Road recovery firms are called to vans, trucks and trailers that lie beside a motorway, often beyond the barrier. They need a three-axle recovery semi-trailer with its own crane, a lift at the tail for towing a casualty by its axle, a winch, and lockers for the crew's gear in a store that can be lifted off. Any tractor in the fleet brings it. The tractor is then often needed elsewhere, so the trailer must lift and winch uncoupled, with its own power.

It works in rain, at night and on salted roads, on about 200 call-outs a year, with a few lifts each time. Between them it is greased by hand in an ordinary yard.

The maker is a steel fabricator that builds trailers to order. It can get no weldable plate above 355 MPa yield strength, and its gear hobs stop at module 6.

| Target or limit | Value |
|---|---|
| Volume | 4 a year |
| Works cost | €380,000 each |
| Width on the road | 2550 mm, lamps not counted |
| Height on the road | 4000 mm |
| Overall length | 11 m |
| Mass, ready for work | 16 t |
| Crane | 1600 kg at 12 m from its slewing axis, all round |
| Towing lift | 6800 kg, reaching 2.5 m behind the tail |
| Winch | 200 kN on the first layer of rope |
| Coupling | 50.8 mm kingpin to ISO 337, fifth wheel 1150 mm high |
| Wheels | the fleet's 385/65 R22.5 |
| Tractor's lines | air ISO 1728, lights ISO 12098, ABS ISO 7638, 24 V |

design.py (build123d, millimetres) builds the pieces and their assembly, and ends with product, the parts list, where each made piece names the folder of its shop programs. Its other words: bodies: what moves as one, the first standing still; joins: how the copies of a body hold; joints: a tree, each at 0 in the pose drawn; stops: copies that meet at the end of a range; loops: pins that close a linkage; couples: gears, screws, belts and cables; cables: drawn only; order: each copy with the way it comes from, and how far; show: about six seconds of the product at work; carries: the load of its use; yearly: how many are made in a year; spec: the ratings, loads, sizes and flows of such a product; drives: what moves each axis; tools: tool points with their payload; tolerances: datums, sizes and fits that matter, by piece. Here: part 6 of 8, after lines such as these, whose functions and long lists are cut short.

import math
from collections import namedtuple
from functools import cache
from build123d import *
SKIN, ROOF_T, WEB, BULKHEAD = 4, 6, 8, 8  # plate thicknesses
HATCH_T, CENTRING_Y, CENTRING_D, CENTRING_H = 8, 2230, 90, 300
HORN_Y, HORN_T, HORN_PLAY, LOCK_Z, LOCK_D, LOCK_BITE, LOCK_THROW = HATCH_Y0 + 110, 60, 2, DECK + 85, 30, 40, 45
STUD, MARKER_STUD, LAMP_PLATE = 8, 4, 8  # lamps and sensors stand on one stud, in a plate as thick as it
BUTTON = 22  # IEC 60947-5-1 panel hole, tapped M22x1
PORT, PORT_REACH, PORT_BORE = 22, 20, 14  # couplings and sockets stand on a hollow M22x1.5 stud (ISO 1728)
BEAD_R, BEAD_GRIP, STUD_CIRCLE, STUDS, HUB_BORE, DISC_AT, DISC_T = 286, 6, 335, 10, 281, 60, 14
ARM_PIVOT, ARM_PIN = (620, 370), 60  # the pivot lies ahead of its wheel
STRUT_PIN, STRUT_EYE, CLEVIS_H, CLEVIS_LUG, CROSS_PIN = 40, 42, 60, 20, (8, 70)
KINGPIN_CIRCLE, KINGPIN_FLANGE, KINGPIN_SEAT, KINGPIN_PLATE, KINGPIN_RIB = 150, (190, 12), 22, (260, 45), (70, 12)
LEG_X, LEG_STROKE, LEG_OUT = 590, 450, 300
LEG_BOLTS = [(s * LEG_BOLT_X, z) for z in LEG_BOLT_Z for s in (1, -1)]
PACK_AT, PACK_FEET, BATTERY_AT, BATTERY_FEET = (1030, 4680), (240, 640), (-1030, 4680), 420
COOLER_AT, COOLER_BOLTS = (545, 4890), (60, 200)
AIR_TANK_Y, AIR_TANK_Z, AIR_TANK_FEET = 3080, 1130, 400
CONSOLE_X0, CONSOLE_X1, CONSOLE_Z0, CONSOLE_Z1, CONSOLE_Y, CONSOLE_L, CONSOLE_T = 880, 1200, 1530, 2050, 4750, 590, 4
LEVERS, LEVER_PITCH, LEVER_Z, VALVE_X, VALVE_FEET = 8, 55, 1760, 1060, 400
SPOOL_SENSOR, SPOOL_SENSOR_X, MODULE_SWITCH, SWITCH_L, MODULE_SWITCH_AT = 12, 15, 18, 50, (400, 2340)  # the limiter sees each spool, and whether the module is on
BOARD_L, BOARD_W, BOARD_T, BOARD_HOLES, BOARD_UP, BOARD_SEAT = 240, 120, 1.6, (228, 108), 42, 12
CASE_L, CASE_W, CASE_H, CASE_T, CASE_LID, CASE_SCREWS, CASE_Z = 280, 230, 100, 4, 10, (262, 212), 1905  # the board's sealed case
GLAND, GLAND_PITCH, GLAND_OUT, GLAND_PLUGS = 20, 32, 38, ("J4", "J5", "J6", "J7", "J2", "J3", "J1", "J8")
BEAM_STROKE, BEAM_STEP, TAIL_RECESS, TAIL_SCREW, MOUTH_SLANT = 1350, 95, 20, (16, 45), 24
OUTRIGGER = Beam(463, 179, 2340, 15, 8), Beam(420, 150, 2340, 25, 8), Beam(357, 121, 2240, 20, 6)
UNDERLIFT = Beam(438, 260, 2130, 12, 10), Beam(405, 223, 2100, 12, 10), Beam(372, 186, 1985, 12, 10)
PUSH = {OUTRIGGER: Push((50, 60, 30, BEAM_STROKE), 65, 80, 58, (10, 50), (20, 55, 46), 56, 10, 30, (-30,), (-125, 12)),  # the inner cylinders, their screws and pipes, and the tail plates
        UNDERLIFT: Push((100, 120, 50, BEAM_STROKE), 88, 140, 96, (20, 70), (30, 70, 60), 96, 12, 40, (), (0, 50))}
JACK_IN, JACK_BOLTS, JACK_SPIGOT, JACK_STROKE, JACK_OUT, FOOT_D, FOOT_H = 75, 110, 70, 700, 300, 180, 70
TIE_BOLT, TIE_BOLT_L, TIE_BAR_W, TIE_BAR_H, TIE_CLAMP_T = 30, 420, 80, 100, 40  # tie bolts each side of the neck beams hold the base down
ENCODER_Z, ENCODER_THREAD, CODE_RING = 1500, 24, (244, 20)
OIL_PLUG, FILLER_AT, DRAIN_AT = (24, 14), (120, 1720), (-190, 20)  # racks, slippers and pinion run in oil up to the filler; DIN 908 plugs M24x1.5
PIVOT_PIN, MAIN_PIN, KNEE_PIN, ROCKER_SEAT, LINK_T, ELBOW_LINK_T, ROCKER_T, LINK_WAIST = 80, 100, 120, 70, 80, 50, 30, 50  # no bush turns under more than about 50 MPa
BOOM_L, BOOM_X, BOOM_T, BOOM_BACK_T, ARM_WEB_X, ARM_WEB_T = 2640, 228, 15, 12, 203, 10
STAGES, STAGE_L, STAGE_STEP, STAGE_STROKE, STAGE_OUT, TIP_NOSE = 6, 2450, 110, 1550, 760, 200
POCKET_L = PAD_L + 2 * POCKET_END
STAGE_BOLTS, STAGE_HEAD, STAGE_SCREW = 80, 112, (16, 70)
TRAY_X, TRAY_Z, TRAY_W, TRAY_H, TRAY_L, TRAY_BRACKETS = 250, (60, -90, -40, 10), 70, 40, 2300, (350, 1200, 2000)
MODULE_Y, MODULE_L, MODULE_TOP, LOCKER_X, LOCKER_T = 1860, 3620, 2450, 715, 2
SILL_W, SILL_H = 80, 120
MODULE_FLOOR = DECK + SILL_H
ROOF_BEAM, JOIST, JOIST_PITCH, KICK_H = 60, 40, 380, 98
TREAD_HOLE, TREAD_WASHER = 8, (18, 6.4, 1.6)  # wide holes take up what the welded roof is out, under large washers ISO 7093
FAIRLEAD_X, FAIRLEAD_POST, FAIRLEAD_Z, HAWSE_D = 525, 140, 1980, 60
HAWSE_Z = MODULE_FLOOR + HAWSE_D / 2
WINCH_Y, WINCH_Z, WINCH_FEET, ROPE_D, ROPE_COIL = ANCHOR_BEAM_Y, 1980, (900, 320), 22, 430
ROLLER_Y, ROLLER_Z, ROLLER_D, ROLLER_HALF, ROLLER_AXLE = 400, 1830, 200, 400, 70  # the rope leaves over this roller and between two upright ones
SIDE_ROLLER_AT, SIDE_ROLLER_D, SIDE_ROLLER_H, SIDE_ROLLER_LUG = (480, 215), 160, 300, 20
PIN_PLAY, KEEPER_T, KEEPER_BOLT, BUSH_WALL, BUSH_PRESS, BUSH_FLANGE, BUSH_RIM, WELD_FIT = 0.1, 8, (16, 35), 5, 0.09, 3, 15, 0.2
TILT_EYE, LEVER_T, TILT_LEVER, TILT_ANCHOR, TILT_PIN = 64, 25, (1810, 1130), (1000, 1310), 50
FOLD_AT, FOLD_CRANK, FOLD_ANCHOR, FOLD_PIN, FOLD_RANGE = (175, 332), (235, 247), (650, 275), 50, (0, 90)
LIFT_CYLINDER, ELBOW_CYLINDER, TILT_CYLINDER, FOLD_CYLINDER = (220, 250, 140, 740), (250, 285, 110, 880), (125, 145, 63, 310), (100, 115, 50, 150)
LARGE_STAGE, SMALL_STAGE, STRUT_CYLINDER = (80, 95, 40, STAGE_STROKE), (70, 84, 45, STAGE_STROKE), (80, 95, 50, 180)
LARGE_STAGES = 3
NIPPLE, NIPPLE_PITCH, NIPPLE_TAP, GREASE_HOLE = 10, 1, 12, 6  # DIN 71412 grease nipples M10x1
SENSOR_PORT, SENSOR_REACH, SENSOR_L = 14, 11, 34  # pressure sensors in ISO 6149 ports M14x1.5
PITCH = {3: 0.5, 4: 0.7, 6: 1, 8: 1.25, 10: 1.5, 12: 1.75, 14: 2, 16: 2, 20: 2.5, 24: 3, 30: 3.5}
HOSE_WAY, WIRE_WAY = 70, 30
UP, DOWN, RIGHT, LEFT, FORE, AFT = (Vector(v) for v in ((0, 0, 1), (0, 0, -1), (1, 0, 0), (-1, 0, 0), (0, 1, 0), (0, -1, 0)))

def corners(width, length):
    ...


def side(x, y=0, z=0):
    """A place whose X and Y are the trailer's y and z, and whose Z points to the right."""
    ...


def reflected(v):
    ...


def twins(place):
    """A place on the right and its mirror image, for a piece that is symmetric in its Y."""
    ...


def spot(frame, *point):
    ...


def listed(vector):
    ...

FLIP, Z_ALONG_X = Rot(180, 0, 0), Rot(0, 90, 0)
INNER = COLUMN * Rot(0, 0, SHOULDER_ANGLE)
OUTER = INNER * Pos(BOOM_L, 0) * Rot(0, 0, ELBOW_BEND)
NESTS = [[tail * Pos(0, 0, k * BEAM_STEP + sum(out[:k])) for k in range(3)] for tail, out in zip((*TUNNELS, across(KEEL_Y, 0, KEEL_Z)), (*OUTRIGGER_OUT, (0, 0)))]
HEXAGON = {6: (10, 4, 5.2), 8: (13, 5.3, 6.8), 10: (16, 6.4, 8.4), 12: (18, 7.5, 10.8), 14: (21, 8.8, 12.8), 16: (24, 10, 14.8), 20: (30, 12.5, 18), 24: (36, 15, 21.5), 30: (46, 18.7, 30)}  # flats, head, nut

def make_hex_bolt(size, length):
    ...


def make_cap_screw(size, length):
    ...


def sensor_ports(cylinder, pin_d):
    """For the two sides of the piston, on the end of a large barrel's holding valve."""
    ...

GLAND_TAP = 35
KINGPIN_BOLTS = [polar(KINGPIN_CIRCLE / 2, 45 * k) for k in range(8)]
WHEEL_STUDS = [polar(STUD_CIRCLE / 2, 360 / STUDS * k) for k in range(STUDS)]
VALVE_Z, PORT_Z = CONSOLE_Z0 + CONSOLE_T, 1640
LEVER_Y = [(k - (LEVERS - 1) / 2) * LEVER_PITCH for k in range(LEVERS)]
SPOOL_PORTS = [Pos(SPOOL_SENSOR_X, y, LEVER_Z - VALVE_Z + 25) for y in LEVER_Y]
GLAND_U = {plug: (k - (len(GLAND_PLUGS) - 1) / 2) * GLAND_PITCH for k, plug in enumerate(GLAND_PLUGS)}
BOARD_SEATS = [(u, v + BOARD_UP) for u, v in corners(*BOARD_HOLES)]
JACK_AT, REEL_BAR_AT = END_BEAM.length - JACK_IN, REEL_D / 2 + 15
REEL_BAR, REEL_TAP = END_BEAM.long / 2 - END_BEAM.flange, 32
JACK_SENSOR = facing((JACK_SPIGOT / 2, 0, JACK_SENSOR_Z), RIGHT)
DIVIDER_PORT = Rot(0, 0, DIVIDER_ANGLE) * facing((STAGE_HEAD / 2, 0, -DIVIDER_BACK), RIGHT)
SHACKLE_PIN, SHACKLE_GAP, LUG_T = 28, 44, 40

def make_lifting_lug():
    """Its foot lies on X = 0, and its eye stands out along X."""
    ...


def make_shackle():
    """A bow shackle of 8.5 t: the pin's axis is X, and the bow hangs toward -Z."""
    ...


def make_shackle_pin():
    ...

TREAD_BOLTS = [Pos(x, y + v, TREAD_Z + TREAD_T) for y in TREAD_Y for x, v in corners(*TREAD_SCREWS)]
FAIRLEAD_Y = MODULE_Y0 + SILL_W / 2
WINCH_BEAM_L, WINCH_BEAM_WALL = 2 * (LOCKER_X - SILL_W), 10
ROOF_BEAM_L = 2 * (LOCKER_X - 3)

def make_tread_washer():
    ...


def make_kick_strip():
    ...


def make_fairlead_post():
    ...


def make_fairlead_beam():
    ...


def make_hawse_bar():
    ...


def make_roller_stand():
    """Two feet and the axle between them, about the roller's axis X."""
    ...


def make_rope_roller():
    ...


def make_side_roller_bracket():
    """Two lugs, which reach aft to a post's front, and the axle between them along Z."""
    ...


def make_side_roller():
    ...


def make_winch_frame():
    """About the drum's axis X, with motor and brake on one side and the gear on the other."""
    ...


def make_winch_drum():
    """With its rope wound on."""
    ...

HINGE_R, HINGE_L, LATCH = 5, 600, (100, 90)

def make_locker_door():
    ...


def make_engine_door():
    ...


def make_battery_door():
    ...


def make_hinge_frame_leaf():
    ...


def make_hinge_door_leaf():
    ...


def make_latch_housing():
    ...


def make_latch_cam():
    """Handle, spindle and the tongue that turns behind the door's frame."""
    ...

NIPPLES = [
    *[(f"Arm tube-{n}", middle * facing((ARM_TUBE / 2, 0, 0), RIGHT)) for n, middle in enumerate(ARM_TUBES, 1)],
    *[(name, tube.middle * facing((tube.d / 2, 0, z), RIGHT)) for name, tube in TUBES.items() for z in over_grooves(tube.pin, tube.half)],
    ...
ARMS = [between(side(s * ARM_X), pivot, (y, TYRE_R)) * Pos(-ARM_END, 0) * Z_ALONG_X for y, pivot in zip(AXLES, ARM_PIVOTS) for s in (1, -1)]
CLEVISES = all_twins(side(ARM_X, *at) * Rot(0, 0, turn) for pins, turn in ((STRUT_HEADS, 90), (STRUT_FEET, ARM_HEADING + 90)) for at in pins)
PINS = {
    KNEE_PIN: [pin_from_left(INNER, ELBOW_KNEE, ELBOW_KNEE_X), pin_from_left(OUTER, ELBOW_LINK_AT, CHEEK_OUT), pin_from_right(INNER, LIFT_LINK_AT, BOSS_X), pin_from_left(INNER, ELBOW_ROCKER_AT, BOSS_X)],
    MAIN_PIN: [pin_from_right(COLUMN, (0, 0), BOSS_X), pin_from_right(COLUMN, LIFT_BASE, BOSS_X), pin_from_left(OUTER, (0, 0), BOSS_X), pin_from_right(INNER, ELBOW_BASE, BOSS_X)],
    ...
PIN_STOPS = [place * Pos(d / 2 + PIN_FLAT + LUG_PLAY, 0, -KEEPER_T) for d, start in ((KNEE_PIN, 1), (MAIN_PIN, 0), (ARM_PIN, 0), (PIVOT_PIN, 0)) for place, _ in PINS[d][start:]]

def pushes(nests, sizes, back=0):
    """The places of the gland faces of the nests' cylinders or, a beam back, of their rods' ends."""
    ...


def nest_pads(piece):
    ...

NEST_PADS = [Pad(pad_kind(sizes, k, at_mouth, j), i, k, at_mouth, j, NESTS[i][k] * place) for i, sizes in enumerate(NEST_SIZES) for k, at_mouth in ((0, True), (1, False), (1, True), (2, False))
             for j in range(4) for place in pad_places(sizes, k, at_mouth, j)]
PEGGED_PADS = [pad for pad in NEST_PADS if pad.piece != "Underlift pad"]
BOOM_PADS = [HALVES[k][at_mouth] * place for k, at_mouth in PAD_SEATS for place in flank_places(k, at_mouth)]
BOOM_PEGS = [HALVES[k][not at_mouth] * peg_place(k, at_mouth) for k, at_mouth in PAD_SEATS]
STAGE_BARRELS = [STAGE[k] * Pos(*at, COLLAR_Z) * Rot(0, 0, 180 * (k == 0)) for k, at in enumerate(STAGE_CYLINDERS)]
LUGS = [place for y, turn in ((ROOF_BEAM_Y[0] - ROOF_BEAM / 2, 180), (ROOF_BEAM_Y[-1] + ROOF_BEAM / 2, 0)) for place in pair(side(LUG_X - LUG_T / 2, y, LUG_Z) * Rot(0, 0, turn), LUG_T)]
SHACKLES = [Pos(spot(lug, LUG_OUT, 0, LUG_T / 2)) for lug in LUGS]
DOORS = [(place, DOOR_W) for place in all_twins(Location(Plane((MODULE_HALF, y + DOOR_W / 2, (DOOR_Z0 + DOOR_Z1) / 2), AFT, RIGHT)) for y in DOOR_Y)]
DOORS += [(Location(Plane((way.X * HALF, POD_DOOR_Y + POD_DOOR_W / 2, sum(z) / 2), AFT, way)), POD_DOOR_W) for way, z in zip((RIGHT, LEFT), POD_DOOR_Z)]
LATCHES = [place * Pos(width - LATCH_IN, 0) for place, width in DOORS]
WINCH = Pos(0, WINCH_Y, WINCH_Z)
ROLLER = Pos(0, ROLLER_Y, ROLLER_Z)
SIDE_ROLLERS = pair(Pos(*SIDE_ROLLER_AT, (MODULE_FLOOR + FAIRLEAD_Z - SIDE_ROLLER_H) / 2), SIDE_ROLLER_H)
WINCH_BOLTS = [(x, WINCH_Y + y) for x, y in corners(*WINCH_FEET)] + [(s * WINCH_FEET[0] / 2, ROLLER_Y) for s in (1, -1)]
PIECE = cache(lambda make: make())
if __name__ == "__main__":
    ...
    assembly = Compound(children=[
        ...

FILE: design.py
        *[p * PIECE(make_tread_washer) for p in TREAD_BOLTS],  # Tread washer
        *[p * Pos(0, 0, TREAD_WASHER[2]) * make_hex_bolt(6, 16) for p in TREAD_BOLTS],  # Tread bolt

        *[p * PIECE(make_kick_strip) for p in twins(Location(Plane((ROOF_BEAM_L / 2, MODULE_Y, MODULE_TOP - LOCKER_T - KICK_H / 2), UP, LEFT)))],  # Kick strip
        *[Pos(s * (FAIRLEAD_X + FAIRLEAD_POST / 2), FAIRLEAD_Y, MODULE_FLOOR) * PIECE(make_fairlead_post) for s in (1, -1)],  # Fairlead post
        side(-FAIRLEAD_X - FAIRLEAD_POST, FAIRLEAD_Y, FAIRLEAD_Z + SILL_H / 2) * make_fairlead_beam(),  # Fairlead beam-1
        side(-FAIRLEAD_X, FAIRLEAD_Y, HAWSE_Z) * make_hawse_bar(),  # Hawse bar-1
        *[p * PIECE(make_lifting_lug) for p in LUGS],  # Lifting lug
        *[p * PIECE(make_shackle) for p in SHACKLES],  # Shackle
        *[p * side(SHACKLE_GAP / 2 + 26) * PIECE(make_shackle_pin) for p in SHACKLES],  # Shackle pin
        WINCH * make_winch_frame(),  # Winch frame-1
        WINCH * Z_ALONG_X * make_winch_drum(),  # Winch drum-1
        ROLLER * make_roller_stand(),  # Roller stand-1
        ROLLER * side(PIN_PLAY - ROLLER_HALF) * make_rope_roller(),  # Rope roller-1
        *[p * PIECE(make_side_roller_bracket) for p in SIDE_ROLLERS],  # Side roller bracket
        *[p * Pos(0, 0, SIDE_ROLLER_LUG + PIN_PLAY) * PIECE(make_side_roller) for p in SIDE_ROLLERS],  # Side roller
        *[Pos(*at, MODULE_FLOOR - WINCH_BEAM_WALL) * FLIP * make_cap_screw(20, 40) for at in WINCH_BOLTS],  # Winch bolt
        *[p * PIECE(make_locker_door) for p, _ in DOORS[:10]],  # Locker door
        DOORS[10][0] * make_engine_door(),  # Engine door-1
        DOORS[11][0] * make_battery_door(),  # Battery door-1
        *[p * PIECE(make_hinge_frame_leaf) for p, _ in DOORS],  # Hinge frame leaf
        *[p * PIECE(make_hinge_door_leaf) for p, _ in DOORS],  # Hinge door leaf
        *[p * PIECE(make_latch_housing) for p in LATCHES],  # Latch housing
        *[p * PIECE(make_latch_cam) for p in LATCHES],  # Latch cam
    ])

# ---------------------------------------------------------------- pieces

YELLOW, RED, BLACK, DARK, GREY, LIGHT, BLUE = (f"{c} paint" for c in ("#e8e410", "#b81c1c", "#111114", "#38393a", "#63656a", "#a2a3a0", "#7c80aa"))
STEEL, MILD, ALLOY, BRONZE, ACETAL = "structural steel S355", "mild steel S235", "alloy steel 42CrMo4", "phosphor bronze", "acetal (POM)"
BOOM_PAD_NAMES, BOOM_POCKET_NAMES = ([name] + [f"{name} {k}" for k in range(2, STAGES + 1)] for name in ("Boom pad", "Boom pocket"))


def made(material, finish, names):
    return {name: {"folder": name.lower().replace(" ", "_"), "material": material, "finish": finish} for name in names.split(", ")}


def thread(d, start, end, male=False, pitch=None):
    return {"male": male, "d": d, "pitch": pitch or PITCH[d], "from": list(start), "to": list(end)}


def bought(name, finish, kilograms, threads=(), material="steel"):
    return {"bought": name, "finish": finish, "material": material, "grams": round(1000 * kilograms)} | ({"threads": list(threads)} if threads else {})


def fitting(name, finish, kilograms, size=STUD, reach=8, pitch=None):
    return bought(name, finish, kilograms, [thread(size, (0, 0, 0), (0, 0, -reach), True, pitch)], "plastic")


def tapped_feet(points, size, depth, z=0):
    return [thread(size, (x, y, z), (x, y, z + depth)) for x, y in points]


def port_threads(places, size=SENSOR_PORT, reach=SENSOR_REACH):
    return [thread(size, listed(place.position), listed(spot(place, 0, 0, -reach - 3)), pitch=1.5) for place in places]


def cylinder_name(cylinder, kind="double-acting hydraulic cylinder", fitted="holding valve"):
    return f"{kind} {cylinder[0]}/{cylinder[2]} x {cylinder[3]}, 350 bar, with {fitted}"


HUB_UNIT, LEG_UNIT = "stub axle 4.5 t with hub, taper roller bearings, drum brake 420 x 180, spring-brake chamber 16/24 and ABS sensor", f"hydraulic landing leg cylinder 108/90 x {LEG_STROKE}, 200 bar, with pilot-operated check valve"
JACK_UNIT, WINCH_UNIT = f"hydraulic outrigger jack cylinder 120/104 x {JACK_STROKE} with pilot-operated check valve", "hydraulic planetary winch 200 kN, 49.7:1, with motor and spring brake"
HINGE_UNIT, LATCH_UNIT = f"weld-on friction hinge {HINGE_L}", "weld-in quarter-turn cam latch with detent"
STRUT_UNIT = cylinder_name(STRUT_CYLINDER, "hydro-pneumatic suspension cylinder", "gas accumulator, damping orifice and stroke sensor 24 V, CAN")
CLEVIS_UNIT, KINGPIN_UNIT = f"weld-on clevis bracket ISO 8132 with its pin {STRUT_PIN}", "forged kingpin 2 inch ISO 337 with its weld-in plate, approved to ECE R55"
ROLLER_UNIT, SIDE_ROLLER_UNIT = f"hardened rope roller {ROLLER_D} on greased bushes, with axle and feet", f"hardened rope roller {SIDE_ROLLER_D} on greased bushes, in a weld-on bracket"
CASE_UNIT = f"die-cast aluminium case {CASE_L} x {CASE_W} x {CASE_H + CASE_LID}, IP67, with gasket and vent membrane"
LOCK_UNIT = f"weld-on spring bolt {LOCK_D}, throw {LOCK_THROW}, with a rest for the drawn bolt"
NECK_LEG_UNIT = "weld-on landing leg, wound by hand, 250 kN standing, with self-locking screw and load sensor 24 V, CAN"
TILT_UNIT = cylinder_name(TILT_CYLINDER, fitted="holding valve and two pressure sensors 24 V, CAN")


def face_cylinder(name, cylinder, finish, bolts, screw, rod_bolt, out, barrel_kg, rod_kg, ports=()):
    unit_name = cylinder_name(cylinder, "double-acting hydraulic cylinder with oil ways in its rod")
    return {f"{name} barrel": bought(unit_name, finish, barrel_kg, tapped_feet([(s * bolts / 2, 0) for s in (1, -1)], screw, -GLAND_TAP) + port_threads(ports, *OIL_PLUG)),
            f"{name} rod": bought(unit_name, "chrome", rod_kg, tapped_feet([(0, 0)], rod_bolt, -45, out))}


def push_cylinder(name, sizes, barrel_kg, rod_kg, bolt_kg):
    push, (size, length, _) = PUSH[sizes], PUSH[sizes].rod_bolt
    return (face_cylinder(name, push.cylinder, BLACK, push.bolts, push.gland_screw[0], size, BEAM_STEP, barrel_kg, rod_kg)
            | {f"{name} rod bolt": bought(f"two-way hollow bolt M{size} x {length} with seals, 350 bar", "zinc steel", bolt_kg, [thread(size, (0, 0, 0), (0, 0, -length), True)])})


# Walls are sized for S355: at the rated lift, column, booms, toggles and outrigger beams see 180 MPa at most
# Weld bevels and beads are left out; heavy plates and the spindle are bevelled and welded right through
# Cut edges are broken 0.5 by hand before blasting and painting, and drawn square
# Bolts are class 8.8, socket screws 12.9, tail screws, tie bolts and kingpin bolts 10.9, and all go in with thread-locking compound
# Bushes are drawn with the bore that they are sized to after pressing, and tail plates and collars as they are dressed to fit
PIECES = {
    **made(STEEL, YELLOW, "Girder web, Top chord, Bottom chord, Bulkhead, Right roof, Left roof, Pod floor, Lock pin"),
    **made(MILD, YELLOW, "Left pod lid, Right pod nose, Left pod nose, Right skirt, Left skirt, Tail panel, Tail return, Locker shell, Locker floor, Locker end, Locker divider, Locker door, Engine door, Battery door"),
    **made(STEEL, DARK, "Rear post, Post rack, Post shoe, Work lamp plate, Deck member, Centring member, Anchor beam, Hatch, Centring pin, Steady pin, Guide horn, Trailing arm, Arm cap, Arm tube, Arm boss, Tilt anchor, Tilt doubler, "
           "Keel, Keel flange, Underlift stage, Stage flange, Underlift end stage, End stage flange, Keel tail plate, Stage tail plate, End stage tail plate, Underlift mouth bar, Underlift pocket, Cradle floor, Cradle side, Cradle rib, Cradle face, "
           "Cradle top, Tilt tube, Tilt lever, Fold fork, Head cheek, Head tongue, Head jaw, Head wall, End sill, Long sill, Winch beam, Centring plate, Steady plate, Roof beam, Roof joist, Fairlead post, Fairlead beam, Lifting lug"),
    **made(MILD, DARK, "Headboard floor, Headboard back, Headboard bow, Headboard lid"),
    **made(STEEL, GREY, "Pivot hanger, Pin stop, Post guide, Rear yoke, Yoke, Chain eye, Leg brace, Platform, Neck plate, Crossbar, Crossbar hub, Crossbar cap, Hawse bar, Shoulder rocker, Shoulder link, Shoulder link tie, Elbow rocker, Rocker hub, Elbow link, Elbow link tie, Link ring"),
    **made(MILD, GREY, "Tank floor, Tank wall, Tank lid, Heat shield, Locker back, Hose tray"),
    **made(MILD, LIGHT, "Right lamp recess, Left lamp recess"),
    **made(STEEL, BLUE, "Side rail, End rail"),
    **made(STEEL, "#a8741c paint", "Guide cone, Guide fin"),
    **made(STEEL, RED, "Neck beam, Neck tie, Neck nose, Rubbing plate, Kingpin rib, Base plate, Tie bar, Tie clamp, Tunnel rib, Boom rest, Housing wall, Housing end, Housing front, Housing cover, Lower seat, Upper seat, Slew flange, Slew tube, Slew cap, Outrigger tunnel, Tunnel top, "
           "Tunnel floor, Tunnel tail plate, Column foot, Column side, Column ring, Column back, Column web, Shoulder tube, Rocker tube, Lift boss, Boom side, Boom back, Boom web, Boom flange, Shoulder boss, Boom boss, Link boss, Knuckle cheek, "
           "Elbow tube, Boom plug, Knuckle top, Knuckle floor, Knuckle wall, Knuckle brace, Outer boom ridge, Outer boom web, Outer boom doubler, Outer boom collar, Tray bracket, Cradle lip"),
    **made(STEEL, BLACK, "Outrigger beam, Beam top, Beam floor, Outrigger end beam, End beam top, End beam floor, Outrigger end plate, Outrigger mouth bar, Beam tail plate, End beam tail plate, Jack foot, Tip plate, Tip lug, "
           + ", ".join([f"Extension {k} {name}" for k in range(1, STAGES + 1) for name in ("ridge", "web", "diaphragm")] + BOOM_POCKET_NAMES)),
    **made(STEEL, LIGHT, ", ".join(f"Extension {k} collar" for k in range(1, STAGES + 1))),
    **made(MILD, BLACK, "Console shell, Console end, Console cover"),
    **made(STEEL, "zinc steel", "Pin keeper 120, Pin keeper 100, Pin keeper 80, Pin keeper 70, Pin keeper 60, Pin keeper 50, Spindle keeper"),
    **made(ALLOY, "blackened steel", "Arm pin, Main pin, Link pin, Rocker pin, Shoulder knee pin, Elbow knee pin, Cheek pin, Tilt pin, Fold pin, Swivel pin, Fold crank pin, Trunnion"),
    **made(ALLOY, "steel", "Spindle, Slew rack"),
    **made(MILD, "steel", "Spindle shim"),
    **made(MILD, "zinc steel", "Pad shim"),
    **made(BRONZE, "bronze", "Arm bush, Main bush, Pivot bush, Hub bush, Knee bush, Swivel bush, Lower slew bush, Upper slew bush, Thrust washer, Rack slipper, Slew piston, Beam peg, Boom peg"),
    **made(ACETAL, "black plastic", "Outrigger pad, Outrigger end pad, Underlift pad, Side pad, Guide pad, " + ", ".join(BOOM_PAD_NAMES)),
    **made("oak", "oak", "Long plank, Rear plank, Pin plank, Front plank"),
    **made("FR4", "green", "Driver board"),
    **{name: {"bought": size} for size, names in {
        "ISO4017 M6x12": "Case bolt", "ISO4017 M6x16": "Tread bolt", "ISO4017 M8x20": "End plate bolt, Housing cover bolt", "ISO4017 M10x25": "Valve bolt", "ISO4017 M12x16": "Tank bolt", "ISO4017 M12x30": "Air tank bolt, Pod bolt, Trunnion bolt",
        "ISO4017 M12x35": "Spindle bolt, Jack bolt, Cooler bolt", "ISO4017 M14x35": "Kingpin bolt", "ISO4017 M16x35": "Keeper bolt", "ISO4017 M20x40": "Leg bolt", "ISO4017 M20x50": "Slew bolt",
        "ISO4017 M20x80": "Stage rod bolt", "ISO4762 M3x8": "Board screw", "ISO4762 M4x8": "Cover screw", "ISO4762 M4x16": "Lid screw", "ISO4762 M10x50": "Outrigger gland screw",
        "ISO4762 M16x70": "Stage gland screw", "ISO4762 M20x40": "Winch bolt", "ISO4762 M20x70": "Foot screw, Underlift gland screw", "ISO10642 M6x50": "Plank screw", "ISO2338 8x70": "Cross pin",
        "ISO2338 16x40": "Slew dowel", "ISO2338 20x120": "Bush dowel", "ORING 130x5": "Piston seal", "ORING 180x5": "Spindle seal"}.items() for name in names.split(", ")},
    "Back-up ring": bought("back-up ring NBR 90 for an O-ring 130 x 5", "black rubber", 0.005, material="rubber NBR"),
    "Slew valve": bought("weld-on counterbalance valve with shock relief, 40 l/min, 250 bar", RED, 1.5),
    "Beam valve": bought("weld-on flow regulator for two lines, 20 l/min, 250 bar", DARK, 2),
    "Ride valve": bought("weld-on block with two pilot-operated check valves, 12 l/min, 350 bar", DARK, 2),
    "Flow divider": bought("screw-in flow divider and combiner cartridge M24x1.5, 350 bar, in the ratio for its stage", "zinc steel", 0.2, [thread(OIL_PLUG[0], (0, 0, 0), (0, 0, -OIL_PLUG[1]), True, 1.5)]),
    "Oil plug": bought("screw plug DIN 908 M24x1.5 with sealing ring", "zinc steel", 0.06, [thread(OIL_PLUG[0], (0, 0, 0), (0, 0, -OIL_PLUG[1]), True, 1.5)]),
    "Grease nipple": bought("grease nipple DIN 71412 M10x1", "zinc steel", 0.008, [thread(NIPPLE, (0, 0, 0), (0, 0, -6), True, NIPPLE_PITCH)]),
    "Kingpin": bought(KINGPIN_UNIT, "blackened steel", 4.9),
    "Kingpin plate": bought(KINGPIN_UNIT, RED, 13.6, tapped_feet(KINGPIN_BOLTS, 14, KINGPIN_PLATE[1] - KINGPIN_SEAT, KINGPIN_SEAT)),
    "Tie bolt": bought(f"hexagon bolt ISO 4014 M30 x {TIE_BOLT_L}, class 10.9", "zinc steel", 2.6, [thread(TIE_BOLT, (0, 0, 85 - TIE_BOLT_L), (0, 0, -TIE_BOLT_L), True)]),
    "Tie nut": bought("all-metal lock nut ISO 7042 M30, class 10", "zinc steel", 0.25, [thread(TIE_BOLT, (0, 0, 0), (0, 0, HEXAGON[TIE_BOLT][2]))]),
    "Tail screw": bought("countersunk socket screw ISO 10642 M16 x 45", "blackened steel", 0.085, [thread(TAIL_SCREW[0], (0, 0, -10), (0, 0, -TAIL_SCREW[1]), True)]),
    "Grommet": bought(f"NBR grommet for a {HOSE_WAY} hole in {WEB} plate", "black rubber", 0.02, material="rubber NBR"),
    "Sheet grommet": bought(f"NBR grommet for a {HOSE_WAY} hole in {SKIN} sheet", "black rubber", 0.015, material="rubber NBR"),
    "Wire grommet": bought(f"NBR grommet for a {WIRE_WAY} hole in {ARM_WEB_T} plate", "black rubber", 0.01, material="rubber NBR"),
    "Console grommet": bought(f"NBR grommet strip for {CONSOLE_T} sheet, cut to length", "black rubber", 0.08, material="rubber NBR"),
    "Stub axle": bought(HUB_UNIT, DARK, 62),
    "Hub": bought(HUB_UNIT, LIGHT, 80, [thread(22, (x, y, DISC_AT), (x, y, DISC_AT + 50), True, 1.5) for x, y in WHEEL_STUDS]),
    "Rim": bought("steel disc wheel 22.5 x 11.75", "#c9c9c6 paint", 43),
    "Tyre": bought("tyre 385/65 R22.5", "black rubber", 72, material="rubber"),
    "Wheel nut": bought("wheel nut M22x1.5 with thrust washer", "zinc steel", 0.16, [thread(22, (0, 0, 0), (0, 0, 27), pitch=1.5)]),
    "Strut barrel": bought(STRUT_UNIT, BLACK, 14),
    "Strut rod": bought(STRUT_UNIT, "chrome", 7),
    "Strut clevis": bought(CLEVIS_UNIT, DARK, 1.8),
    "Clevis pin": bought(CLEVIS_UNIT, "zinc steel", 0.8),
    "Air tank": bought("air tank 30 l, 12.5 bar, with straps, ABS relay valve and park valve", LIGHT, 14, tapped_feet([(s * AIR_TANK_FEET / 2, 0) for s in (1, -1)], 12, 28)),
    "Landing leg": bought(LEG_UNIT, DARK, 38, [thread(20, (x, -80, z), (x, -56, z)) for x, z in LEG_BOLTS]),
    "Landing foot": bought(LEG_UNIT, GREY, 26),
    "Neck leg": bought(NECK_LEG_UNIT, DARK, 32),
    "Neck foot": bought(NECK_LEG_UNIT, GREY, 20),
    "Power pack": bought("diesel power pack 45 kW with fuel tank, tandem piston pump 2 x 38 l/min, 350 bar, and 24 V alternator", DARK, 330, tapped_feet(corners(*PACK_FEET), 12, 30)),
    "Battery box": bought("lead battery 24 V 140 Ah in a box, with main switch and fuse", "black plastic", 80, tapped_feet([(0, s * BATTERY_FEET / 2) for s in (1, -1)], 12, 30)),
    "Oil cooler": bought("oil cooler 10 kW with fan 24 V 100 W", BLACK, 35, tapped_feet([(COOLER_BOLTS[0], s * COOLER_BOLTS[1] / 2) for s in (1, -1)], 12, 30)),
    "Tank filter": fitting("tank-top filter with breather, M30x2", "black plastic", 0.8, 30, 20, 2),
    "Tank valve": bought("weld-in ball valve DN 40", "zinc steel", 2.2),
    "Hose coupler": bought("weld-on flat-face quick coupler for two hoses, 350 bar", "zinc steel", 2),
    "Valve bank": bought("proportional valve bank, 8 sections with port reliefs, diverter and dump valves, 24 V 1.2 A", DARK, 48,
                         tapped_feet([(0, s * VALVE_FEET / 2) for s in (1, -1)], 10, 28) + [thread(10, (60, y, LEVER_Z - VALVE_Z), (40, y, LEVER_Z - VALVE_Z)) for y in LEVER_Y] + port_threads(SPOOL_PORTS, SPOOL_SENSOR)),
    "Spool sensor": fitting("spool position sensor M12x1.5 for a valve section, 24 V, CAN", "black plastic", 0.08, SPOOL_SENSOR, SENSOR_REACH, 1.5),
    "Module switch": fitting("inductive proximity switch M18x1, 24 V, CAN", "stainless steel", 0.08, MODULE_SWITCH, HATCH_T - 1, 1),
    "Valve lever": fitting("hand lever with knob for a valve section, M10", "#e8e410 plastic", 0.1, 10, 15),
    "Display": fitting("load-limiter display with radio receiver 24 V 5 W", "#9fa3d8 plastic", 0.6, BUTTON, 30, 1),
    "Stop button": fitting("emergency stop button 24 V 6 A, two channels", "red plastic", 0.1, BUTTON, 30, 1),
    "Boom angle sensor": fitting("inclinometer 24 V, CAN", "black plastic", 0.2),
    "Slew sensor": fitting("magnetic read head M24x1.5, 24 V, CAN", "black plastic", 0.4, ENCODER_THREAD, 40, 1.5),
    "Code ring": bought("magnetic code ring on a steel carrier", "blackened steel", 1),
    "Pressure sensor": fitting("pressure transducer 400 bar M14x1.5, 24 V, CAN", "stainless steel", 0.08, SENSOR_PORT, SENSOR_REACH, 1.5),
    "Beam sensor": fitting("draw-wire length sensor 3 m, 24 V, CAN", "black plastic", 0.4),
    "Controller case": bought(CASE_UNIT, LIGHT, 1.9, [*tapped_feet(corners(*CASE_SCREWS), 6, 14), *tapped_feet(corners(*CASE_SCREWS), 4, -12, CASE_H), *tapped_feet(BOARD_SEATS, 3, -9, BOARD_SEAT),
                                                     *[thread(GLAND, (u, -CASE_W / 2, GLAND_OUT), (u, CASE_T - CASE_W / 2, GLAND_OUT), pitch=1.5) for u in GLAND_U.values()]], "aluminium"),
    "Controller lid": bought(CASE_UNIT, LIGHT, 0.9, material="aluminium"),
    "Cable gland": fitting("cable gland M20x1.5, IP68, with an insert for its cable", "grey plastic", 0.015, GLAND, 8, 1.5),
    "Jack hose reel": bought("spring reel for 3 m of twin hose and cable, with swivel and slip ring", BLACK, 9, [thread(TAIL_SCREW[0], (s * REEL_BAR, 0, REEL_BAR_AT), (s * (REEL_BAR - REEL_TAP), 0, REEL_BAR_AT)) for s in (1, -1)]),
    "Fold hose reel": bought("weld-on spring reel for 3 m of twin hose, with swivel", BLACK, 8),
    "Length reel": fitting("draw-wire length and angle sensor 10 m, 24 V, CAN", "black plastic", 2.5),
    "Signal lamp": fitting("LED load signal lamp 24 V 3 W", "green plastic", 0.4),
    "Tail lamp": fitting("LED tail, stop and turn lamp 140, 24 V 6 W", "#f03020 plastic", 0.4),
    "Side marker": fitting("LED side marker 24 V 1 W", "white plastic", 0.05, MARKER_STUD),
    "Stalk lamp": fitting("LED end-outline marker 24 V 1 W", "red plastic", 0.1, MARKER_STUD),
    "Work lamp": fitting("LED work lamp 24 V 20 W", "white plastic", 0.6),
    "Head lamp": fitting("LED work lamp on a foot 24 V 20 W", "white plastic", 0.7),
    "Junction box": fitting("junction box IP67 with twelve terminals, 24 V 10 A", "black plastic", 0.2, reach=ROOF_T),
    "Tow socket": fitting("trailer socket ISO 1185, 24 V, on a hollow M22x1.5 stud", "black plastic", 0.3, PORT, PORT_REACH, 1.5),
    "Light socket": fitting("15-pole trailer socket ISO 12098, 24 V, on a hollow M22x1.5 stud", "black plastic", 0.3, PORT, PORT_REACH, 1.5),
    "ABS socket": fitting("7-pole ABS socket ISO 7638, 24 V, on a hollow M22x1.5 stud", "black plastic", 0.3, PORT, PORT_REACH, 1.5),
    "Line coupling": fitting("air coupling head ISO 1728 with bulkhead union M22x1.5", "zinc steel", 0.3, PORT, PORT_REACH, 1.5),
    "Marker board": bought("self-adhesive rear marker board ECE 70", "#a06068 plastic", 0.3, material="aluminium"),
    "Triangle reflector": bought("self-adhesive triangle reflector", "red plastic", 0.05, material="acrylic"),
    "Number plate": bought("blank number plate 340 x 210", "#c8c060 plastic", 0.2, material="aluminium"),
    "Tread plate": bought("aluminium tread plate EN 1386, 1420 x 1204 x 4", "#9a9c9e paint", 20, material="aluminium"),
    "Tread washer": bought("large washer ISO 7093 M6, 18 x 6.4 x 1.6", "zinc steel", 0.003),
    "Kick strip": bought("aluminium tread plate EN 1386, 3616 x 98 x 4", "#9a9c9e paint", 4.1, material="aluminium"),
    "Roller stand": bought(ROLLER_UNIT, BLACK, 42, tapped_feet([(s * WINCH_FEET[0] / 2, 0) for s in (1, -1)], 20, 50, MODULE_FLOOR - ROLLER_Z)),
    "Rope roller": bought(ROLLER_UNIT, GREY, 58),
    "Side roller bracket": bought(SIDE_ROLLER_UNIT, DARK, 13),
    "Side roller": bought(SIDE_ROLLER_UNIT, GREY, 16),
    "Shackle": bought("bow shackle 8.5 t with screw pin", "zinc steel", 1.9, [thread(SHACKLE_PIN, (-SHACKLE_GAP / 2, 0, 0), (-SHACKLE_GAP / 2 - 26, 0, 0), pitch=3)]),
    "Shackle pin": bought("screw pin of a bow shackle 8.5 t", "green paint", 0.7, [thread(SHACKLE_PIN, (0, 0, -SHACKLE_GAP - 26), (0, 0, -SHACKLE_GAP - 52), True, 3)]),
    "Winch frame": bought(WINCH_UNIT, BLACK, 250, tapped_feet(corners(*WINCH_FEET), 20, 50, MODULE_FLOOR - WINCH_Z)),
    "Winch drum": bought(WINCH_UNIT, DARK, 220),
    "Hinge frame leaf": bought(HINGE_UNIT, YELLOW, 0.25),
    "Hinge door leaf": bought(HINGE_UNIT, YELLOW, 0.3),
    "Latch housing": bought(LATCH_UNIT, "stainless steel", 0.3),
    "Latch cam": bought(LATCH_UNIT, GREY, 0.15),
    "Lock housing": bought(LOCK_UNIT, DARK, 0.7),
    "Lock bolt": bought(LOCK_UNIT, "zinc steel", 2),
    "Lift barrel": bought(cylinder_name(LIFT_CYLINDER), BLACK, 155, port_threads(sensor_ports(LIFT_CYLINDER, MAIN_PIN))),
    "Lift rod": bought(cylinder_name(LIFT_CYLINDER), "chrome", 145),
    "Elbow barrel": bought(cylinder_name(ELBOW_CYLINDER), BLACK, 215, port_threads(sensor_ports(ELBOW_CYLINDER, MAIN_PIN))),
    "Elbow rod": bought(cylinder_name(ELBOW_CYLINDER), "chrome", 115),
    "Tilt barrel": bought(TILT_UNIT, BLACK, 32),
    "Tilt rod": bought(TILT_UNIT, "chrome", 19),
    "Fold barrel": bought(cylinder_name(FOLD_CYLINDER), BLACK, 16),
    "Fold rod": bought(cylinder_name(FOLD_CYLINDER), "chrome", 11),
    **face_cylinder("Large stage", LARGE_STAGE, DARK, STAGE_BOLTS, STAGE_SCREW[0], 20, STAGE_STEP, 38, 13, [DIVIDER_PORT]),
    **face_cylinder("Stage", SMALL_STAGE, DARK, STAGE_BOLTS, STAGE_SCREW[0], 20, STAGE_STEP, 31, 14, [DIVIDER_PORT]),
    **push_cylinder("Outrigger", OUTRIGGER, 12, 9, 0.8),
    **push_cylinder("Underlift", UNDERLIFT, 46, 23, 1.5),
    "Jack barrel": bought(JACK_UNIT, BLACK, 48, port_threads([JACK_SENSOR])),
    "Jack rod": bought(JACK_UNIT, "chrome", 30, tapped_feet([(0, 0)], 20, 45)),
}

# ---------------------------------------------------------------- order of assembly, joins and bodies

JOINS, BODY_OF = [], {}
CLEAR_OF_ALL = 13000


def copies(name, *numbers):
    return [f"{name}-{n}" for n in numbers or [1]]


def first(name, count):
    return copies(name, *range(1, count + 1))


def put(names, *way, on=None, **joins):
    """One step. way: a direction, or the moves that lead out from the place. A join names its partners, where {n} is the copy's own number and {side} is 1 or 2 for right or left."""
    names = [names] if isinstance(names, str) else names
    for name in names:
        n = int(name.rpartition("-")[2]) if name[0] != "@" else 0
        JOINS.extend([name, other, kind] for kind, others in joins.items() for other in others.format(n=n, side=2 - n % 2).split(", "))
        if on:
            BODY_OF[name] = on
    moves = [[round(v, 4) + 0.0 for v in (move * CLEAR_OF_ALL if move is way[-1] else move)] for move in way]
    step = {"path": moves} if len(way) > 1 else {"from": [round(v, 6) + 0.0 for v in way[0]], "travel": CLEAR_OF_ALL} if way else {}
    return [{"put": names} | step]


def both(names, *way, **more):
    """The odd copies from the way given, the even ones from its mirror image."""
    return put([c for c in names if int(c.rpartition("-")[2]) % 2], *way, **more) + put([c for c in names if not int(c.rpartition("-")[2]) % 2], *map(reflected, way), **more)


def aside(name, on, steps, *way):
    """A group that is built aside, and then put in. Its copies belong to the body on, unless they name their own."""
    steps = [step for some in steps for step in some]
    for copy in (copy for step in steps for copy in step.get("put", []) if copy[0] != "@"):
        BODY_OF.setdefault(copy, on)
    return [{"group": name, "steps": steps}] + put("@" + name, *way)


def joined(kind, name, others):
    JOINS.extend([name, other, kind] for other in others.split(", "))
    return []


def axes(place):
    plane = Plane(place)
    return plane.x_dir, plane.y_dir, plane.z_dir


PIN_NAMES = {KNEE_PIN: ["Elbow knee pin-1", "Cheek pin-1", *first("Link pin", 2)], MAIN_PIN: first("Main pin", 4), PIVOT_PIN: ["Swivel pin-1"], ARM_PIN: first("Arm pin", 6),
             TILT_PIN: first("Tilt pin", 4) + first("Fold pin", 2) + ["Fold crank pin-1"]}


def kept(d, n, on, then=None):
    """A pin's keeper and its bolt; where the straight way is shut, they come from then first."""
    way, before = axes(PINS[d][n - 1][0])[2], sum(len(pins) for size, pins in PINS.items() if size > d)
    ways = [(way * length, *then) if then else (way,) for length in (5, KEEPER_BOLT[1] + 2)]
    return put(f"Pin keeper {d}-{n}", *ways[0], on=on) + put(f"Keeper bolt-{before + n}", *ways[1], on=on)


def pinned(d, n, on, pin_then=None, keeper_then=None):
    place, grip = PINS[d][n - 1]
    way = -axes(place)[2]
    return put(PIN_NAMES[d][n - 1], *((way * (grip + 5), *pin_then) if pin_then else (way,)), on=on) + kept(d, n, on, keeper_then)


def pin_stop(n, boss):
    return put(f"Pin stop-{n}", -axes(PIN_STOPS[n - 1])[2], weld=boss)


def nipples(*hosts):
    return [step for n, (host, place) in enumerate(NIPPLES, 1) if host in hosts for step in put(f"Grease nipple-{n}", axes(place)[2])]


def girder(s):
    out, hand, odd = (RIGHT, LEFT)[s - 1], ("Right", "Left")[s - 1], (s, s + 2, s + 4)
    web, roof, skirt_copy = f"Girder web-{s}", f"{hand} roof-1", f"{hand} skirt-1"
    return aside(f"{hand} girder", "chassis", [
        put(web),
        put([f"Top chord-{s}", f"Bottom chord-{s}"], out, weld=web),
        put(f"Rear post-{s}", AFT, weld=f"{web}, Top chord-{s}, Bottom chord-{s}"),
        put([f"Post rack-{s}", f"Lock pin-{s}", f"Work lamp plate-{s}"], AFT, weld=f"Rear post-{s}"),
        put(f"Post guide-{s}", -out, weld=f"Rear post-{s}"),
        put(f"Post shoe-{s}", DOWN, weld=f"Rear post-{s}"),
        put(f"Tilt doubler-{s}", out, weld=web),
        put(copies("Bulkhead", *odd), out, weld=web),
        put(copies("Pivot hanger", *odd), out, weld="Bulkhead-{n}"),
        *[pin_stop(7 + n, f"Pivot hanger-{n}") for n in odd],
        put(copies("Arm boss", *odd), -out, weld=web),
        put(copies("Strut clevis", *odd), out, weld=f"Top chord-{s}"),
        put(roof, UP, weld=", ".join(copies("Bulkhead", *odd))),
        put(f"Pod floor-{s}", out, weld=f"{web}, Bulkhead-{s + 4}"),
        put(f"Tail return-{s}", out, weld=f"Rear post-{s}"),
        put(f"Tail panel-{s}", AFT, weld=f"Tail return-{s}, {roof}"),
        put(f"{hand} lamp recess-1", out, weld=f"Tail panel-{s}"),
        put("Left pod lid-1", out, weld=web) if s == 2 else put("Heat shield-1", out, weld="Bulkhead-5"),
        put(f"{hand} pod nose-1", FORE, weld=f"{web}, Pod floor-{s}"),
        put(skirt_copy, out, weld=f"{roof}, Tail panel-{s}, Pod floor-{s}, " + ", ".join(copies("Bulkhead", *odd))),
    ], *[out] * (s == 2))


def clevis_pin(n, on):
    out, cross = (LEFT, RIGHT)[n % 2], max((axes(CLEVISES[n - 1])[1] * s for s in (1, -1)), key=lambda way: way.Y)
    return put(f"Clevis pin-{n}", *((out * 100, DOWN) if on == "chassis" else (out,)), on=on) + put(f"Cross pin-{n}", cross * (CROSS_PIN[1] + 5), out * 60, DOWN, on=on, press="Strut clevis-{n}")


def wheel(n):
    out, arm = (LEFT, RIGHT)[n % 2], f"Trailing arm-{n}"
    _, under, along = axes(ARMS[n - 1])
    return [
        moved_unit(f"Strut barrel-{n}", f"Strut rod-{n}", (f"strut barrel {n}", f"strut rod {n}"), DOWN * 80, out * 120, DOWN),
        clevis_pin(n, "chassis"),
        aside(f"arm {n}", f"arm {n}", [
            put(arm),
            put(f"Arm tube-{n}", out, weld=arm),
            *[put(f"Arm cap-{2 * n - 1 + j}", way, weld=arm) for j, way in enumerate((-along, along))],
            put(f"Strut clevis-{n + 6}", -under, weld=arm),
            put([f"Stub axle-{n}", f"Hub-{n}"], out),
            put(f"Arm bush-{2 * n - 1}", -out, press=f"Arm tube-{n}"),
            put(f"Arm bush-{2 * n}", out, press=f"Arm tube-{n}"),
            nipples(f"Arm tube-{n}"),
        ], AFT * 125, out * 125, DOWN),
        joined("weld", f"Stub axle-{n}", arm),
        pinned(ARM_PIN, n, "chassis", keeper_then=[DOWN]),
        clevis_pin(n + 6, f"arm {n}"),
    ]


def road_wheel(n):
    """The tyre's beads are levered over the rim and seated by its air."""
    out, body = (LEFT, RIGHT)[n % 2], f"wheel {n}"
    BODY_OF[f"Hub-{n}"] = body
    return [aside(body, body, [put(f"Rim-{n}"), put(f"Tyre-{n}", out, press="Rim-{n}")], out), put(copies("Wheel nut", *range(10 * n - 9, 10 * n + 1)), out, on=body)]


# The top, the floor and the two webs of each beam of each nest
BOXES = [[[f"{name} top-{s}", f"{name} floor-{s}", *copies(f"Outrigger {name.lower()}", 2 * s - 1, 2 * s)] for name in ("Tunnel", "Beam", "End beam")] for s in (1, 2)]
BOXES += [[first(f"{name} flange", 2) + first(web, 2) for name, web in (("Keel", "Keel"), ("Stage", "Underlift stage"), ("End stage", "Underlift end stage"))]]


def box_steps(top, floor, *sides):
    return [put(floor), put(list(sides), UP, weld=floor), put(top, UP, weld=", ".join(sides))]


def nest_pad_steps(i, k, at_mouth, body, walls=range(4), late=False):
    """Pads on some walls of beam k, each pegged, over its shims if it has any, or laid into its pocket. Late ones are pushed in beside the next beam, and pegged from outside."""
    out, steps = axes(NESTS[i][0])[2], []
    for pad in (pad for pad in NEST_PADS if pad[1:4] == (i, k, at_mouth) and pad.wall in walls):
        n, face = nest_pads(pad.piece).index(pad) + 1, axes(pad.place)[2]
        name, way = f"{pad.piece}-{n}", (face * 20, out) if at_mouth else (face,)
        for copy in [f"Pad shim-{n}"] * (pad.piece == "Side pad") + [name]:
            steps += put(copy, *((out * 130, -face) if late else way), on=body)
        if pad in PEGGED_PADS:
            steps += put(f"Beam peg-{PEGGED_PADS.index(pad) + 1}", *((-face,) if late else way), on=body, press=f"{BOXES[i][k][pad.wall]}, {name}")
    return steps


def outrigger(s):
    """Each beam goes in from the mouth of the one before, and the pads on that mouth's top and floor follow it; the beam comes out again the same way."""
    i, out, hand = s - 1, (RIGHT, LEFT)[s - 1], ("right", "left")[s - 1]
    bodies, plates = ("chassis", f"{hand} beam", f"{hand} end beam"), [f"{name} tail plate-{s}" for name in ("Tunnel", "Beam", "End beam")]

    def tail(k):
        n, screw = 2 * i + k, 6 * i + 2 * k + 1
        if k:
            BODY_OF[f"Outrigger rod-{n}"] = bodies[k - 1]
            steps = aside(f"{bodies[k]} cylinder", bodies[k], [put(plates[k]), put([f"Outrigger barrel-{n}", f"Outrigger rod-{n}"], out), put(copies("Outrigger gland screw", 2 * n - 1, 2 * n), -out)], -out)
        else:
            steps = put(plates[0], -out)
        steps += put(f"Tail screw-{screw}", UP, on=bodies[k]) + put(f"Tail screw-{screw + 1}", DOWN, on=bodies[k])
        return steps + (put(f"Outrigger rod bolt-{n + 1}", -out, on=bodies[k]) if k < 2 else [])

    def filled(k, inner):
        return [put(f"Outrigger mouth bar-{2 * i + k + 1}", UP, weld=BOXES[i][k][0]), nest_pad_steps(i, k, True, bodies[k], (2, 3)),
                aside(bodies[k + 1], bodies[k + 1], [*box_steps(*BOXES[i][k + 1]), *inner, nest_pad_steps(i, k + 1, False, bodies[k + 1])], out), nest_pad_steps(i, k, True, bodies[k], (0, 1), True), tail(k)]

    reel = [put(f"Jack hose reel-{s}", out), put(f"Tail screw-{11 + 2 * s}", UP), put(f"Tail screw-{12 + 2 * s}", DOWN)]
    return [*filled(0, filled(1, [*reel, tail(2)])), put(f"Beam sensor-{s}", -out)]


UNDERLIFT_BODIES = "cradle", "underlift stage", "underlift end stage"

def underlift_box(k):
    """All that is welded on beam k, before any cylinder or pad goes in."""
    top, floor, *sides = BOXES[2][k]
    pockets = [(f"Underlift pocket-{n}", pad.wall) for n, pad in enumerate(nest_pads("Underlift pad"), 1) if pad.beam == k]
    tail = f"{('Keel', 'Stage', 'End stage')[k]} tail plate-1"
    return [put(floor), *[put(name, UP, weld=floor) for name, wall in pockets if wall], put(sides, UP, weld=floor), put(top, UP, weld=", ".join(sides)),
            *[put(name, UP, weld=top) for name, wall in pockets if not wall], put(tail, FORE, weld=", ".join(BOXES[2][k])), put(f"Underlift mouth bar-{k + 1}", DOWN, weld=floor) if k < 2 else []]


def underlift_cylinder(k, *way, **more):
    steps = moved_unit(f"Underlift barrel-{k}", f"Underlift rod-{k}", (UNDERLIFT_BODIES[k], UNDERLIFT_BODIES[k - 1]), *way)
    return [steps[0] | more] + put(copies("Underlift gland screw", 2 * k - 1, 2 * k), FORE)


def underlift_stage(k, fittings):
    """It goes in from the mouth of the beam before, and the pads on that mouth's webs follow it."""
    before, body = UNDERLIFT_BODIES[k - 1:k + 1]
    return [nest_pad_steps(2, k - 1, True, before, (0, 1)), aside(body, body, [*underlift_box(k), *fittings, nest_pad_steps(2, k, False, body)], AFT),
            nest_pad_steps(2, k - 1, True, before, (2, 3), True), put(f"Underlift rod bolt-{k}", FORE, on=before)]


def jack(s):
    """Its hoses are coupled through the beam's open end, before the end plate goes on."""
    out, hand = (RIGHT, LEFT)[s - 1], ("right", "left")[s - 1]
    BODY_OF[f"Jack barrel-{s}"] = beam = f"{hand} end beam"
    return [aside(f"{hand} jack", f"{hand} jack", [put([f"Jack barrel-{s}", f"Jack rod-{s}"]), put(f"Jack foot-{s}", DOWN), put(f"Foot screw-{s}", DOWN)], DOWN),
            *[put(f"Jack bolt-{2 * s - 1 + j}", DOWN * 50, way * 60, DOWN, on=beam) for j, way in enumerate((out, -out))],
            *[put(names, out, on=beam) for names in (f"Pressure sensor-{4 + s}", f"Outrigger end plate-{s}", copies("End plate bolt", 2 * s - 1, 2 * s))]]


OVER_INNER = axes(INNER)[1]
ALONG_OUTER, OVER_OUTER, _ = axes(OUTER)


def link_pair(i, name, *way):
    """Two links with their tie; the elbow's have a ring on each knee."""
    tie, body = f"{name} tie-1", name.lower()
    steps = [put(f"{name}-1"), put(tie, LEFT, weld=f"{name}-1"), put(f"{name}-2", LEFT, weld=tie), both(first("Link ring", 2 * i), RIGHT, weld=name + "-{n}") if i else []]
    steps += [put(copies("Knee bush", 4 * i + 2 * s - 1, 4 * i + 2 * s), out, press=f"{name}-{s}") for s, out in ((1, RIGHT), (2, LEFT))]
    return aside(body, body, [*steps, nipples(*first(name, 2))], *way)


def boom_cylinder(name, places, sensors, way):
    """With the limiter's transducers for both sides of its piston."""
    bodies = f"{name.lower()} barrel", f"{name.lower()} rod"
    return aside(f"{name.lower()} cylinder", bodies[0], [moved_unit(f"{name} barrel-1", f"{name} rod-1", bodies), put(copies("Pressure sensor", *sensors), axes(places[0])[2])], way)


def section_plates(name):
    return ", ".join(first(f"{name} ridge", 2) + first(f"{name} web", 2))


def boom_section(k):
    name = f"Extension {k}" if k else "Outer boom"
    return [put(f"{name} ridge-2"), put(copies(BOOM_POCKET_NAMES[k], 3, 4), OVER_OUTER, weld=f"{name} ridge-2") if k < STAGES else [], put(first(f"{name} web", 2), OVER_OUTER, weld=f"{name} ridge-2"),
            put(f"{name} ridge-1", OVER_OUTER, weld=f"{name} web-1, {name} web-2"), put(f"{name} collar-1", ALONG_OUTER, weld=section_plates(name))]


def extension(k):
    body, before, name = f"extension {k}", f"extension {k - 1}" if k > 1 else "outer boom", f"Extension {k}"
    extras = [put(f"Hose tray-{k + 1}", RIGHT, weld=f"{name} collar-1")] if k < len(TRAY_Z) else []
    if k == STAGES:
        extras = [put("Tip plate-1", ALONG_OUTER, weld=section_plates(name)), put("Tip lug-1", -OVER_OUTER, weld=f"{name} ridge-2")]
    pads = [put(f"{BOOM_PAD_NAMES[k - 1]}-{n + 1}", axes(BOOM_PADS[4 * k - 4 + n])[2] * 10, ALONG_OUTER if n > 1 else OVER_OUTER, on=before if n > 1 else body) for n in range(4)]
    at_tail, at_mouth = copies("Guide pad", 2 * k - 1, 2 * k)
    section = [*boom_section(k), put(f"{name} diaphragm-1", -ALONG_OUTER, weld=section_plates(name)), put(first(BOOM_POCKET_NAMES[k - 1], 2), OVER_OUTER, weld=f"{name} ridge-1"), *extras, *pads[:2],
               put(at_tail, -OVER_OUTER), put(f"Boom peg-{2 * k - 1}", axes(BOOM_PEGS[2 * k - 2])[2], press=f"{name} ridge-2, {at_tail}")]
    return [*pads[2:], aside(body, body, section, ALONG_OUTER), put(at_mouth, ALONG_OUTER * (POCKET_L + 10), OVER_OUTER, on=before),
            put(f"Boom peg-{2 * k}", -axes(BOOM_PEGS[2 * k - 1])[2], on=before, press=f"{before.capitalize()} ridge-1, {at_mouth}")]


def stage_unit(k):
    return [f"Large stage {part}-{k}" if k <= LARGE_STAGES else f"Stage {part}-{k - LARGE_STAGES}" for part in ("barrel", "rod")]


def stage_cylinder(k):
    body, before = f"extension {k}", f"extension {k - 1}" if k > 1 else "outer boom"
    return [moved_unit(*stage_unit(k), (before, body), -ALONG_OUTER * 930, OVER_OUTER), put(copies("Stage gland screw", 2 * k - 1, 2 * k), ALONG_OUTER * 80, OVER_OUTER, on=before),
            put(f"Stage rod bolt-{k}", ALONG_OUTER * 90, OVER_OUTER, on=body), put(f"Flow divider-{k}" if k < STAGES else "Oil plug-4", axes(STAGE_BARRELS[k - 1] * DIVIDER_PORT)[2], on=before)]


def hung_door(n, name, frame, frame_body):
    out, body = axes(DOORS[n - 1][0])[2], f"door {n}"
    BODY_OF[f"Hinge frame leaf-{n}"], BODY_OF[f"Latch cam-{n}"] = frame_body, f"latch {n}"
    steps = [put(name), put([f"Hinge frame leaf-{n}", f"Hinge door leaf-{n}"], out), put([f"Latch housing-{n}", f"Latch cam-{n}"], -out)]
    return [aside(body, body, steps, FORE * 16, out), joined("weld", name, f"Hinge door leaf-{n}, Latch housing-{n}"), joined("weld", frame, f"Hinge frame leaf-{n}")]


def shackle(n):
    out, body = (AFT, FORE)[n > 2], f"shackle {n}"
    return put(f"Shackle-{n}", out, on=body) + put(f"Shackle pin-{n}", RIGHT * 100, out, on=body)


def moved_unit(fixed, moving, bodies, *way):
    BODY_OF[fixed], BODY_OF[moving] = bodies
    return put([fixed, moving], *way)


FRAME_STEPS = [
    girder(1),
    girder(2),
    put("Deck member-1", UP, weld="Rear post-1, Rear post-2"),
    put(copies("Deck member", 2, 3, 4) + ["Centring member-1"], UP, weld="Top chord-1, Top chord-2"),
    put("Anchor beam-1", UP, weld="Girder web-1, Girder web-2"),
    put(first("Tilt anchor", 4), DOWN, weld="Anchor beam-1"),
    put("Steady pin-1", UP, weld="Anchor beam-1"),
    both(first("Side rail", 2), RIGHT, weld=", ".join(first("Deck member", 4))),
    put("End rail-1", FORE, weld="Side rail-1, Side rail-2"),
    put("End rail-2", AFT, weld="Side rail-1, Side rail-2"),
    put("Hatch-1", UP, weld="Deck member-2, Deck member-3"),
    put("Centring pin-1", UP, weld="Hatch-1, Centring member-1"),
    put(first("Guide horn", 2), UP, weld="Hatch-1"),
    put("Guide cone-1", UP, weld="Right roof-1"),
    put(first("Guide fin", 2), UP, weld="Guide cone-1"),
    put(["Rear yoke-1", "Yoke-1"], UP, weld="Girder web-1, Girder web-2"),
    put(first("Chain eye", 2), FORE, weld="Girder web-{n}, Yoke-1"),
    put(first("Neck beam", 2), UP, weld="Rear yoke-1, Yoke-1"),
    put(first("Leg brace", 2), DOWN, weld="Yoke-1, Neck beam-{n}"),
    *[moved_unit(f"Neck leg-{s}", f"Neck foot-{s}", ("chassis", f"neck foot {s}"), DOWN) + joined("weld", f"Neck leg-{s}", f"Neck beam-{s}") for s in (1, 2)],
    put("Ride valve-1", DOWN, weld="Rear yoke-1"),
    put(first("Neck tie", 4), UP, weld="Neck beam-1, Neck beam-2"),
    put("Neck nose-1", DOWN, weld="Neck beam-1, Neck beam-2"),
    aside("coupling", "chassis", [put("Rubbing plate-1"), put("Kingpin plate-1", UP, weld="Rubbing plate-1"), put(first("Kingpin rib", 2), UP, weld="Rubbing plate-1")], DOWN),
    *[joined("weld", name, "Neck beam-1, Neck beam-2") for name in ["Rubbing plate-1", *first("Kingpin rib", 2)]],
    put("Kingpin-1", DOWN),
    put(first("Kingpin bolt", 8), DOWN),
    put("Platform-1", UP, weld="Neck beam-1, Neck beam-2, Girder web-1, Girder web-2"),
    put("Neck plate-1", UP, weld="Neck beam-1, Neck beam-2"),
    put("Headboard floor-1", UP, weld="Neck plate-1"),
    put("Sheet grommet-1", UP, snap="Headboard floor-1"),
    put("Headboard back-1", UP, weld="Headboard floor-1"),
    put("Headboard bow-1", UP, weld="Headboard floor-1"),
    put("Headboard lid-1", UP, weld="Headboard back-1, Headboard bow-1"),
    aside("console box", "chassis", [put("Console shell-1"), put("Console end-1", FORE, weld="Console shell-1"), put("Console end-2", AFT, weld="Console shell-1")], UP),
    joined("weld", "Right roof-1", "Console end-1, Console end-2"),
    both(first("Grommet", 8), LEFT * 50, DOWN, snap="Girder web-{side}"),
    put("Console grommet-1", UP * 30, RIGHT * 100, UP, snap="Console shell-1"),
    put("Power pack-1", UP * 40, RIGHT),
    put("Battery box-1", UP * 40, LEFT),
    put(first("Pod bolt", 6), DOWN),
    *hung_door(11, "Engine door-1", "Right skirt-1", "chassis"),
    *hung_door(12, "Battery door-1", "Left skirt-1", "chassis"),
]

PAST_FORK = {"at": listed(pushes(NESTS[2:], UNDERLIFT)[1].position + RIGHT * PUSH[UNDERLIFT].head / 2), "axis": listed(UP), "angle": 1}  # the last cylinder goes in a little askew
UNDERLIFT_STEPS = [
    aside("underlift", "cradle", [
        *underlift_box(0),
        put("Fold hose reel-1", FORE, weld="Keel tail plate-1"),
        put("Cradle floor-1", UP, weld="Keel flange-1"),
        put(first("Cradle side", 2), UP, weld="Cradle floor-1"),
        put(first("Cradle rib", 2), UP, weld="Cradle floor-1, Cradle side-1, Cradle side-2"),
        put("Tilt tube-1", RIGHT, weld="Cradle side-1, Cradle side-2"),
        *[both(copies("Tilt lever", n, n + 1), RIGHT, weld="Tilt tube-1") for n in (1, 3)],
        put("Cradle face-1", AFT, weld="Cradle side-1, Cradle side-2, Cradle floor-1"),
        put("Cradle lip-1", AFT, weld="Cradle face-1"),
        put("Cradle top-1", UP, weld="Cradle side-1, Cradle side-2, Cradle face-1"),
        both(first("Pivot bush", 2), RIGHT, press="Tilt tube-1"),
        nipples("Tilt tube-1"),
        put("Beam sensor-3", FORE),
        *underlift_stage(1, [underlift_cylinder(1, AFT), *underlift_stage(2, [
            put(first("Fold fork", 2), AFT, weld="End stage flange-1, End stage flange-2"),
            underlift_cylinder(2, AFT * 100, RIGHT * 50, AFT, turn=PAST_FORK),
            moved_unit("Fold barrel-1", "Fold rod-1", ("fold barrel", "fold rod"), AFT),
            pinned(FOLD_PIN, 6, "underlift end stage"),
            aside("head", "head", [put("Head tongue-1"), put("Head wall-1", UP, weld="Head tongue-1"), put("Head jaw-1", UP, weld="Head wall-1"),
                                   both(first("Head cheek", 2), RIGHT, weld="Head tongue-1, Head wall-1, Head jaw-1"), pin_stop(14, "Head jaw-1")], AFT),
            pinned(FOLD_PIN, 5, "underlift end stage"),
            pinned(FOLD_PIN, 7, "head"),
        ])]),
        aside("crossbar", "crossbar", [put("Crossbar hub-1"), both(first("Crossbar", 2), RIGHT, weld="Crossbar hub-1"), both(first("Crossbar cap", 2), RIGHT, weld="Crossbar-{n}"),
                                       *[put(f"Swivel bush-{n}", way, press="Crossbar hub-1") for n, way in ((1, DOWN), (2, UP))], nipples("Crossbar hub-1")], AFT),
        pinned(PIVOT_PIN, 1, "head"),
        *[step for s in (1, 2) for step in (moved_unit(f"Tilt barrel-{s}", f"Tilt rod-{s}", (f"tilt barrel {s}", f"tilt rod {s}"), UP), pinned(TILT_PIN, s, "cradle", pin_then=[UP]))],
    ], DOWN),
    both(first("Trunnion", 2), RIGHT),
    both(first("Trunnion bolt", 4), RIGHT),
    *[pinned(TILT_PIN, n, "chassis", pin_then=[DOWN * 300, AFT], keeper_then=[DOWN]) for n in (3, 4)],
]
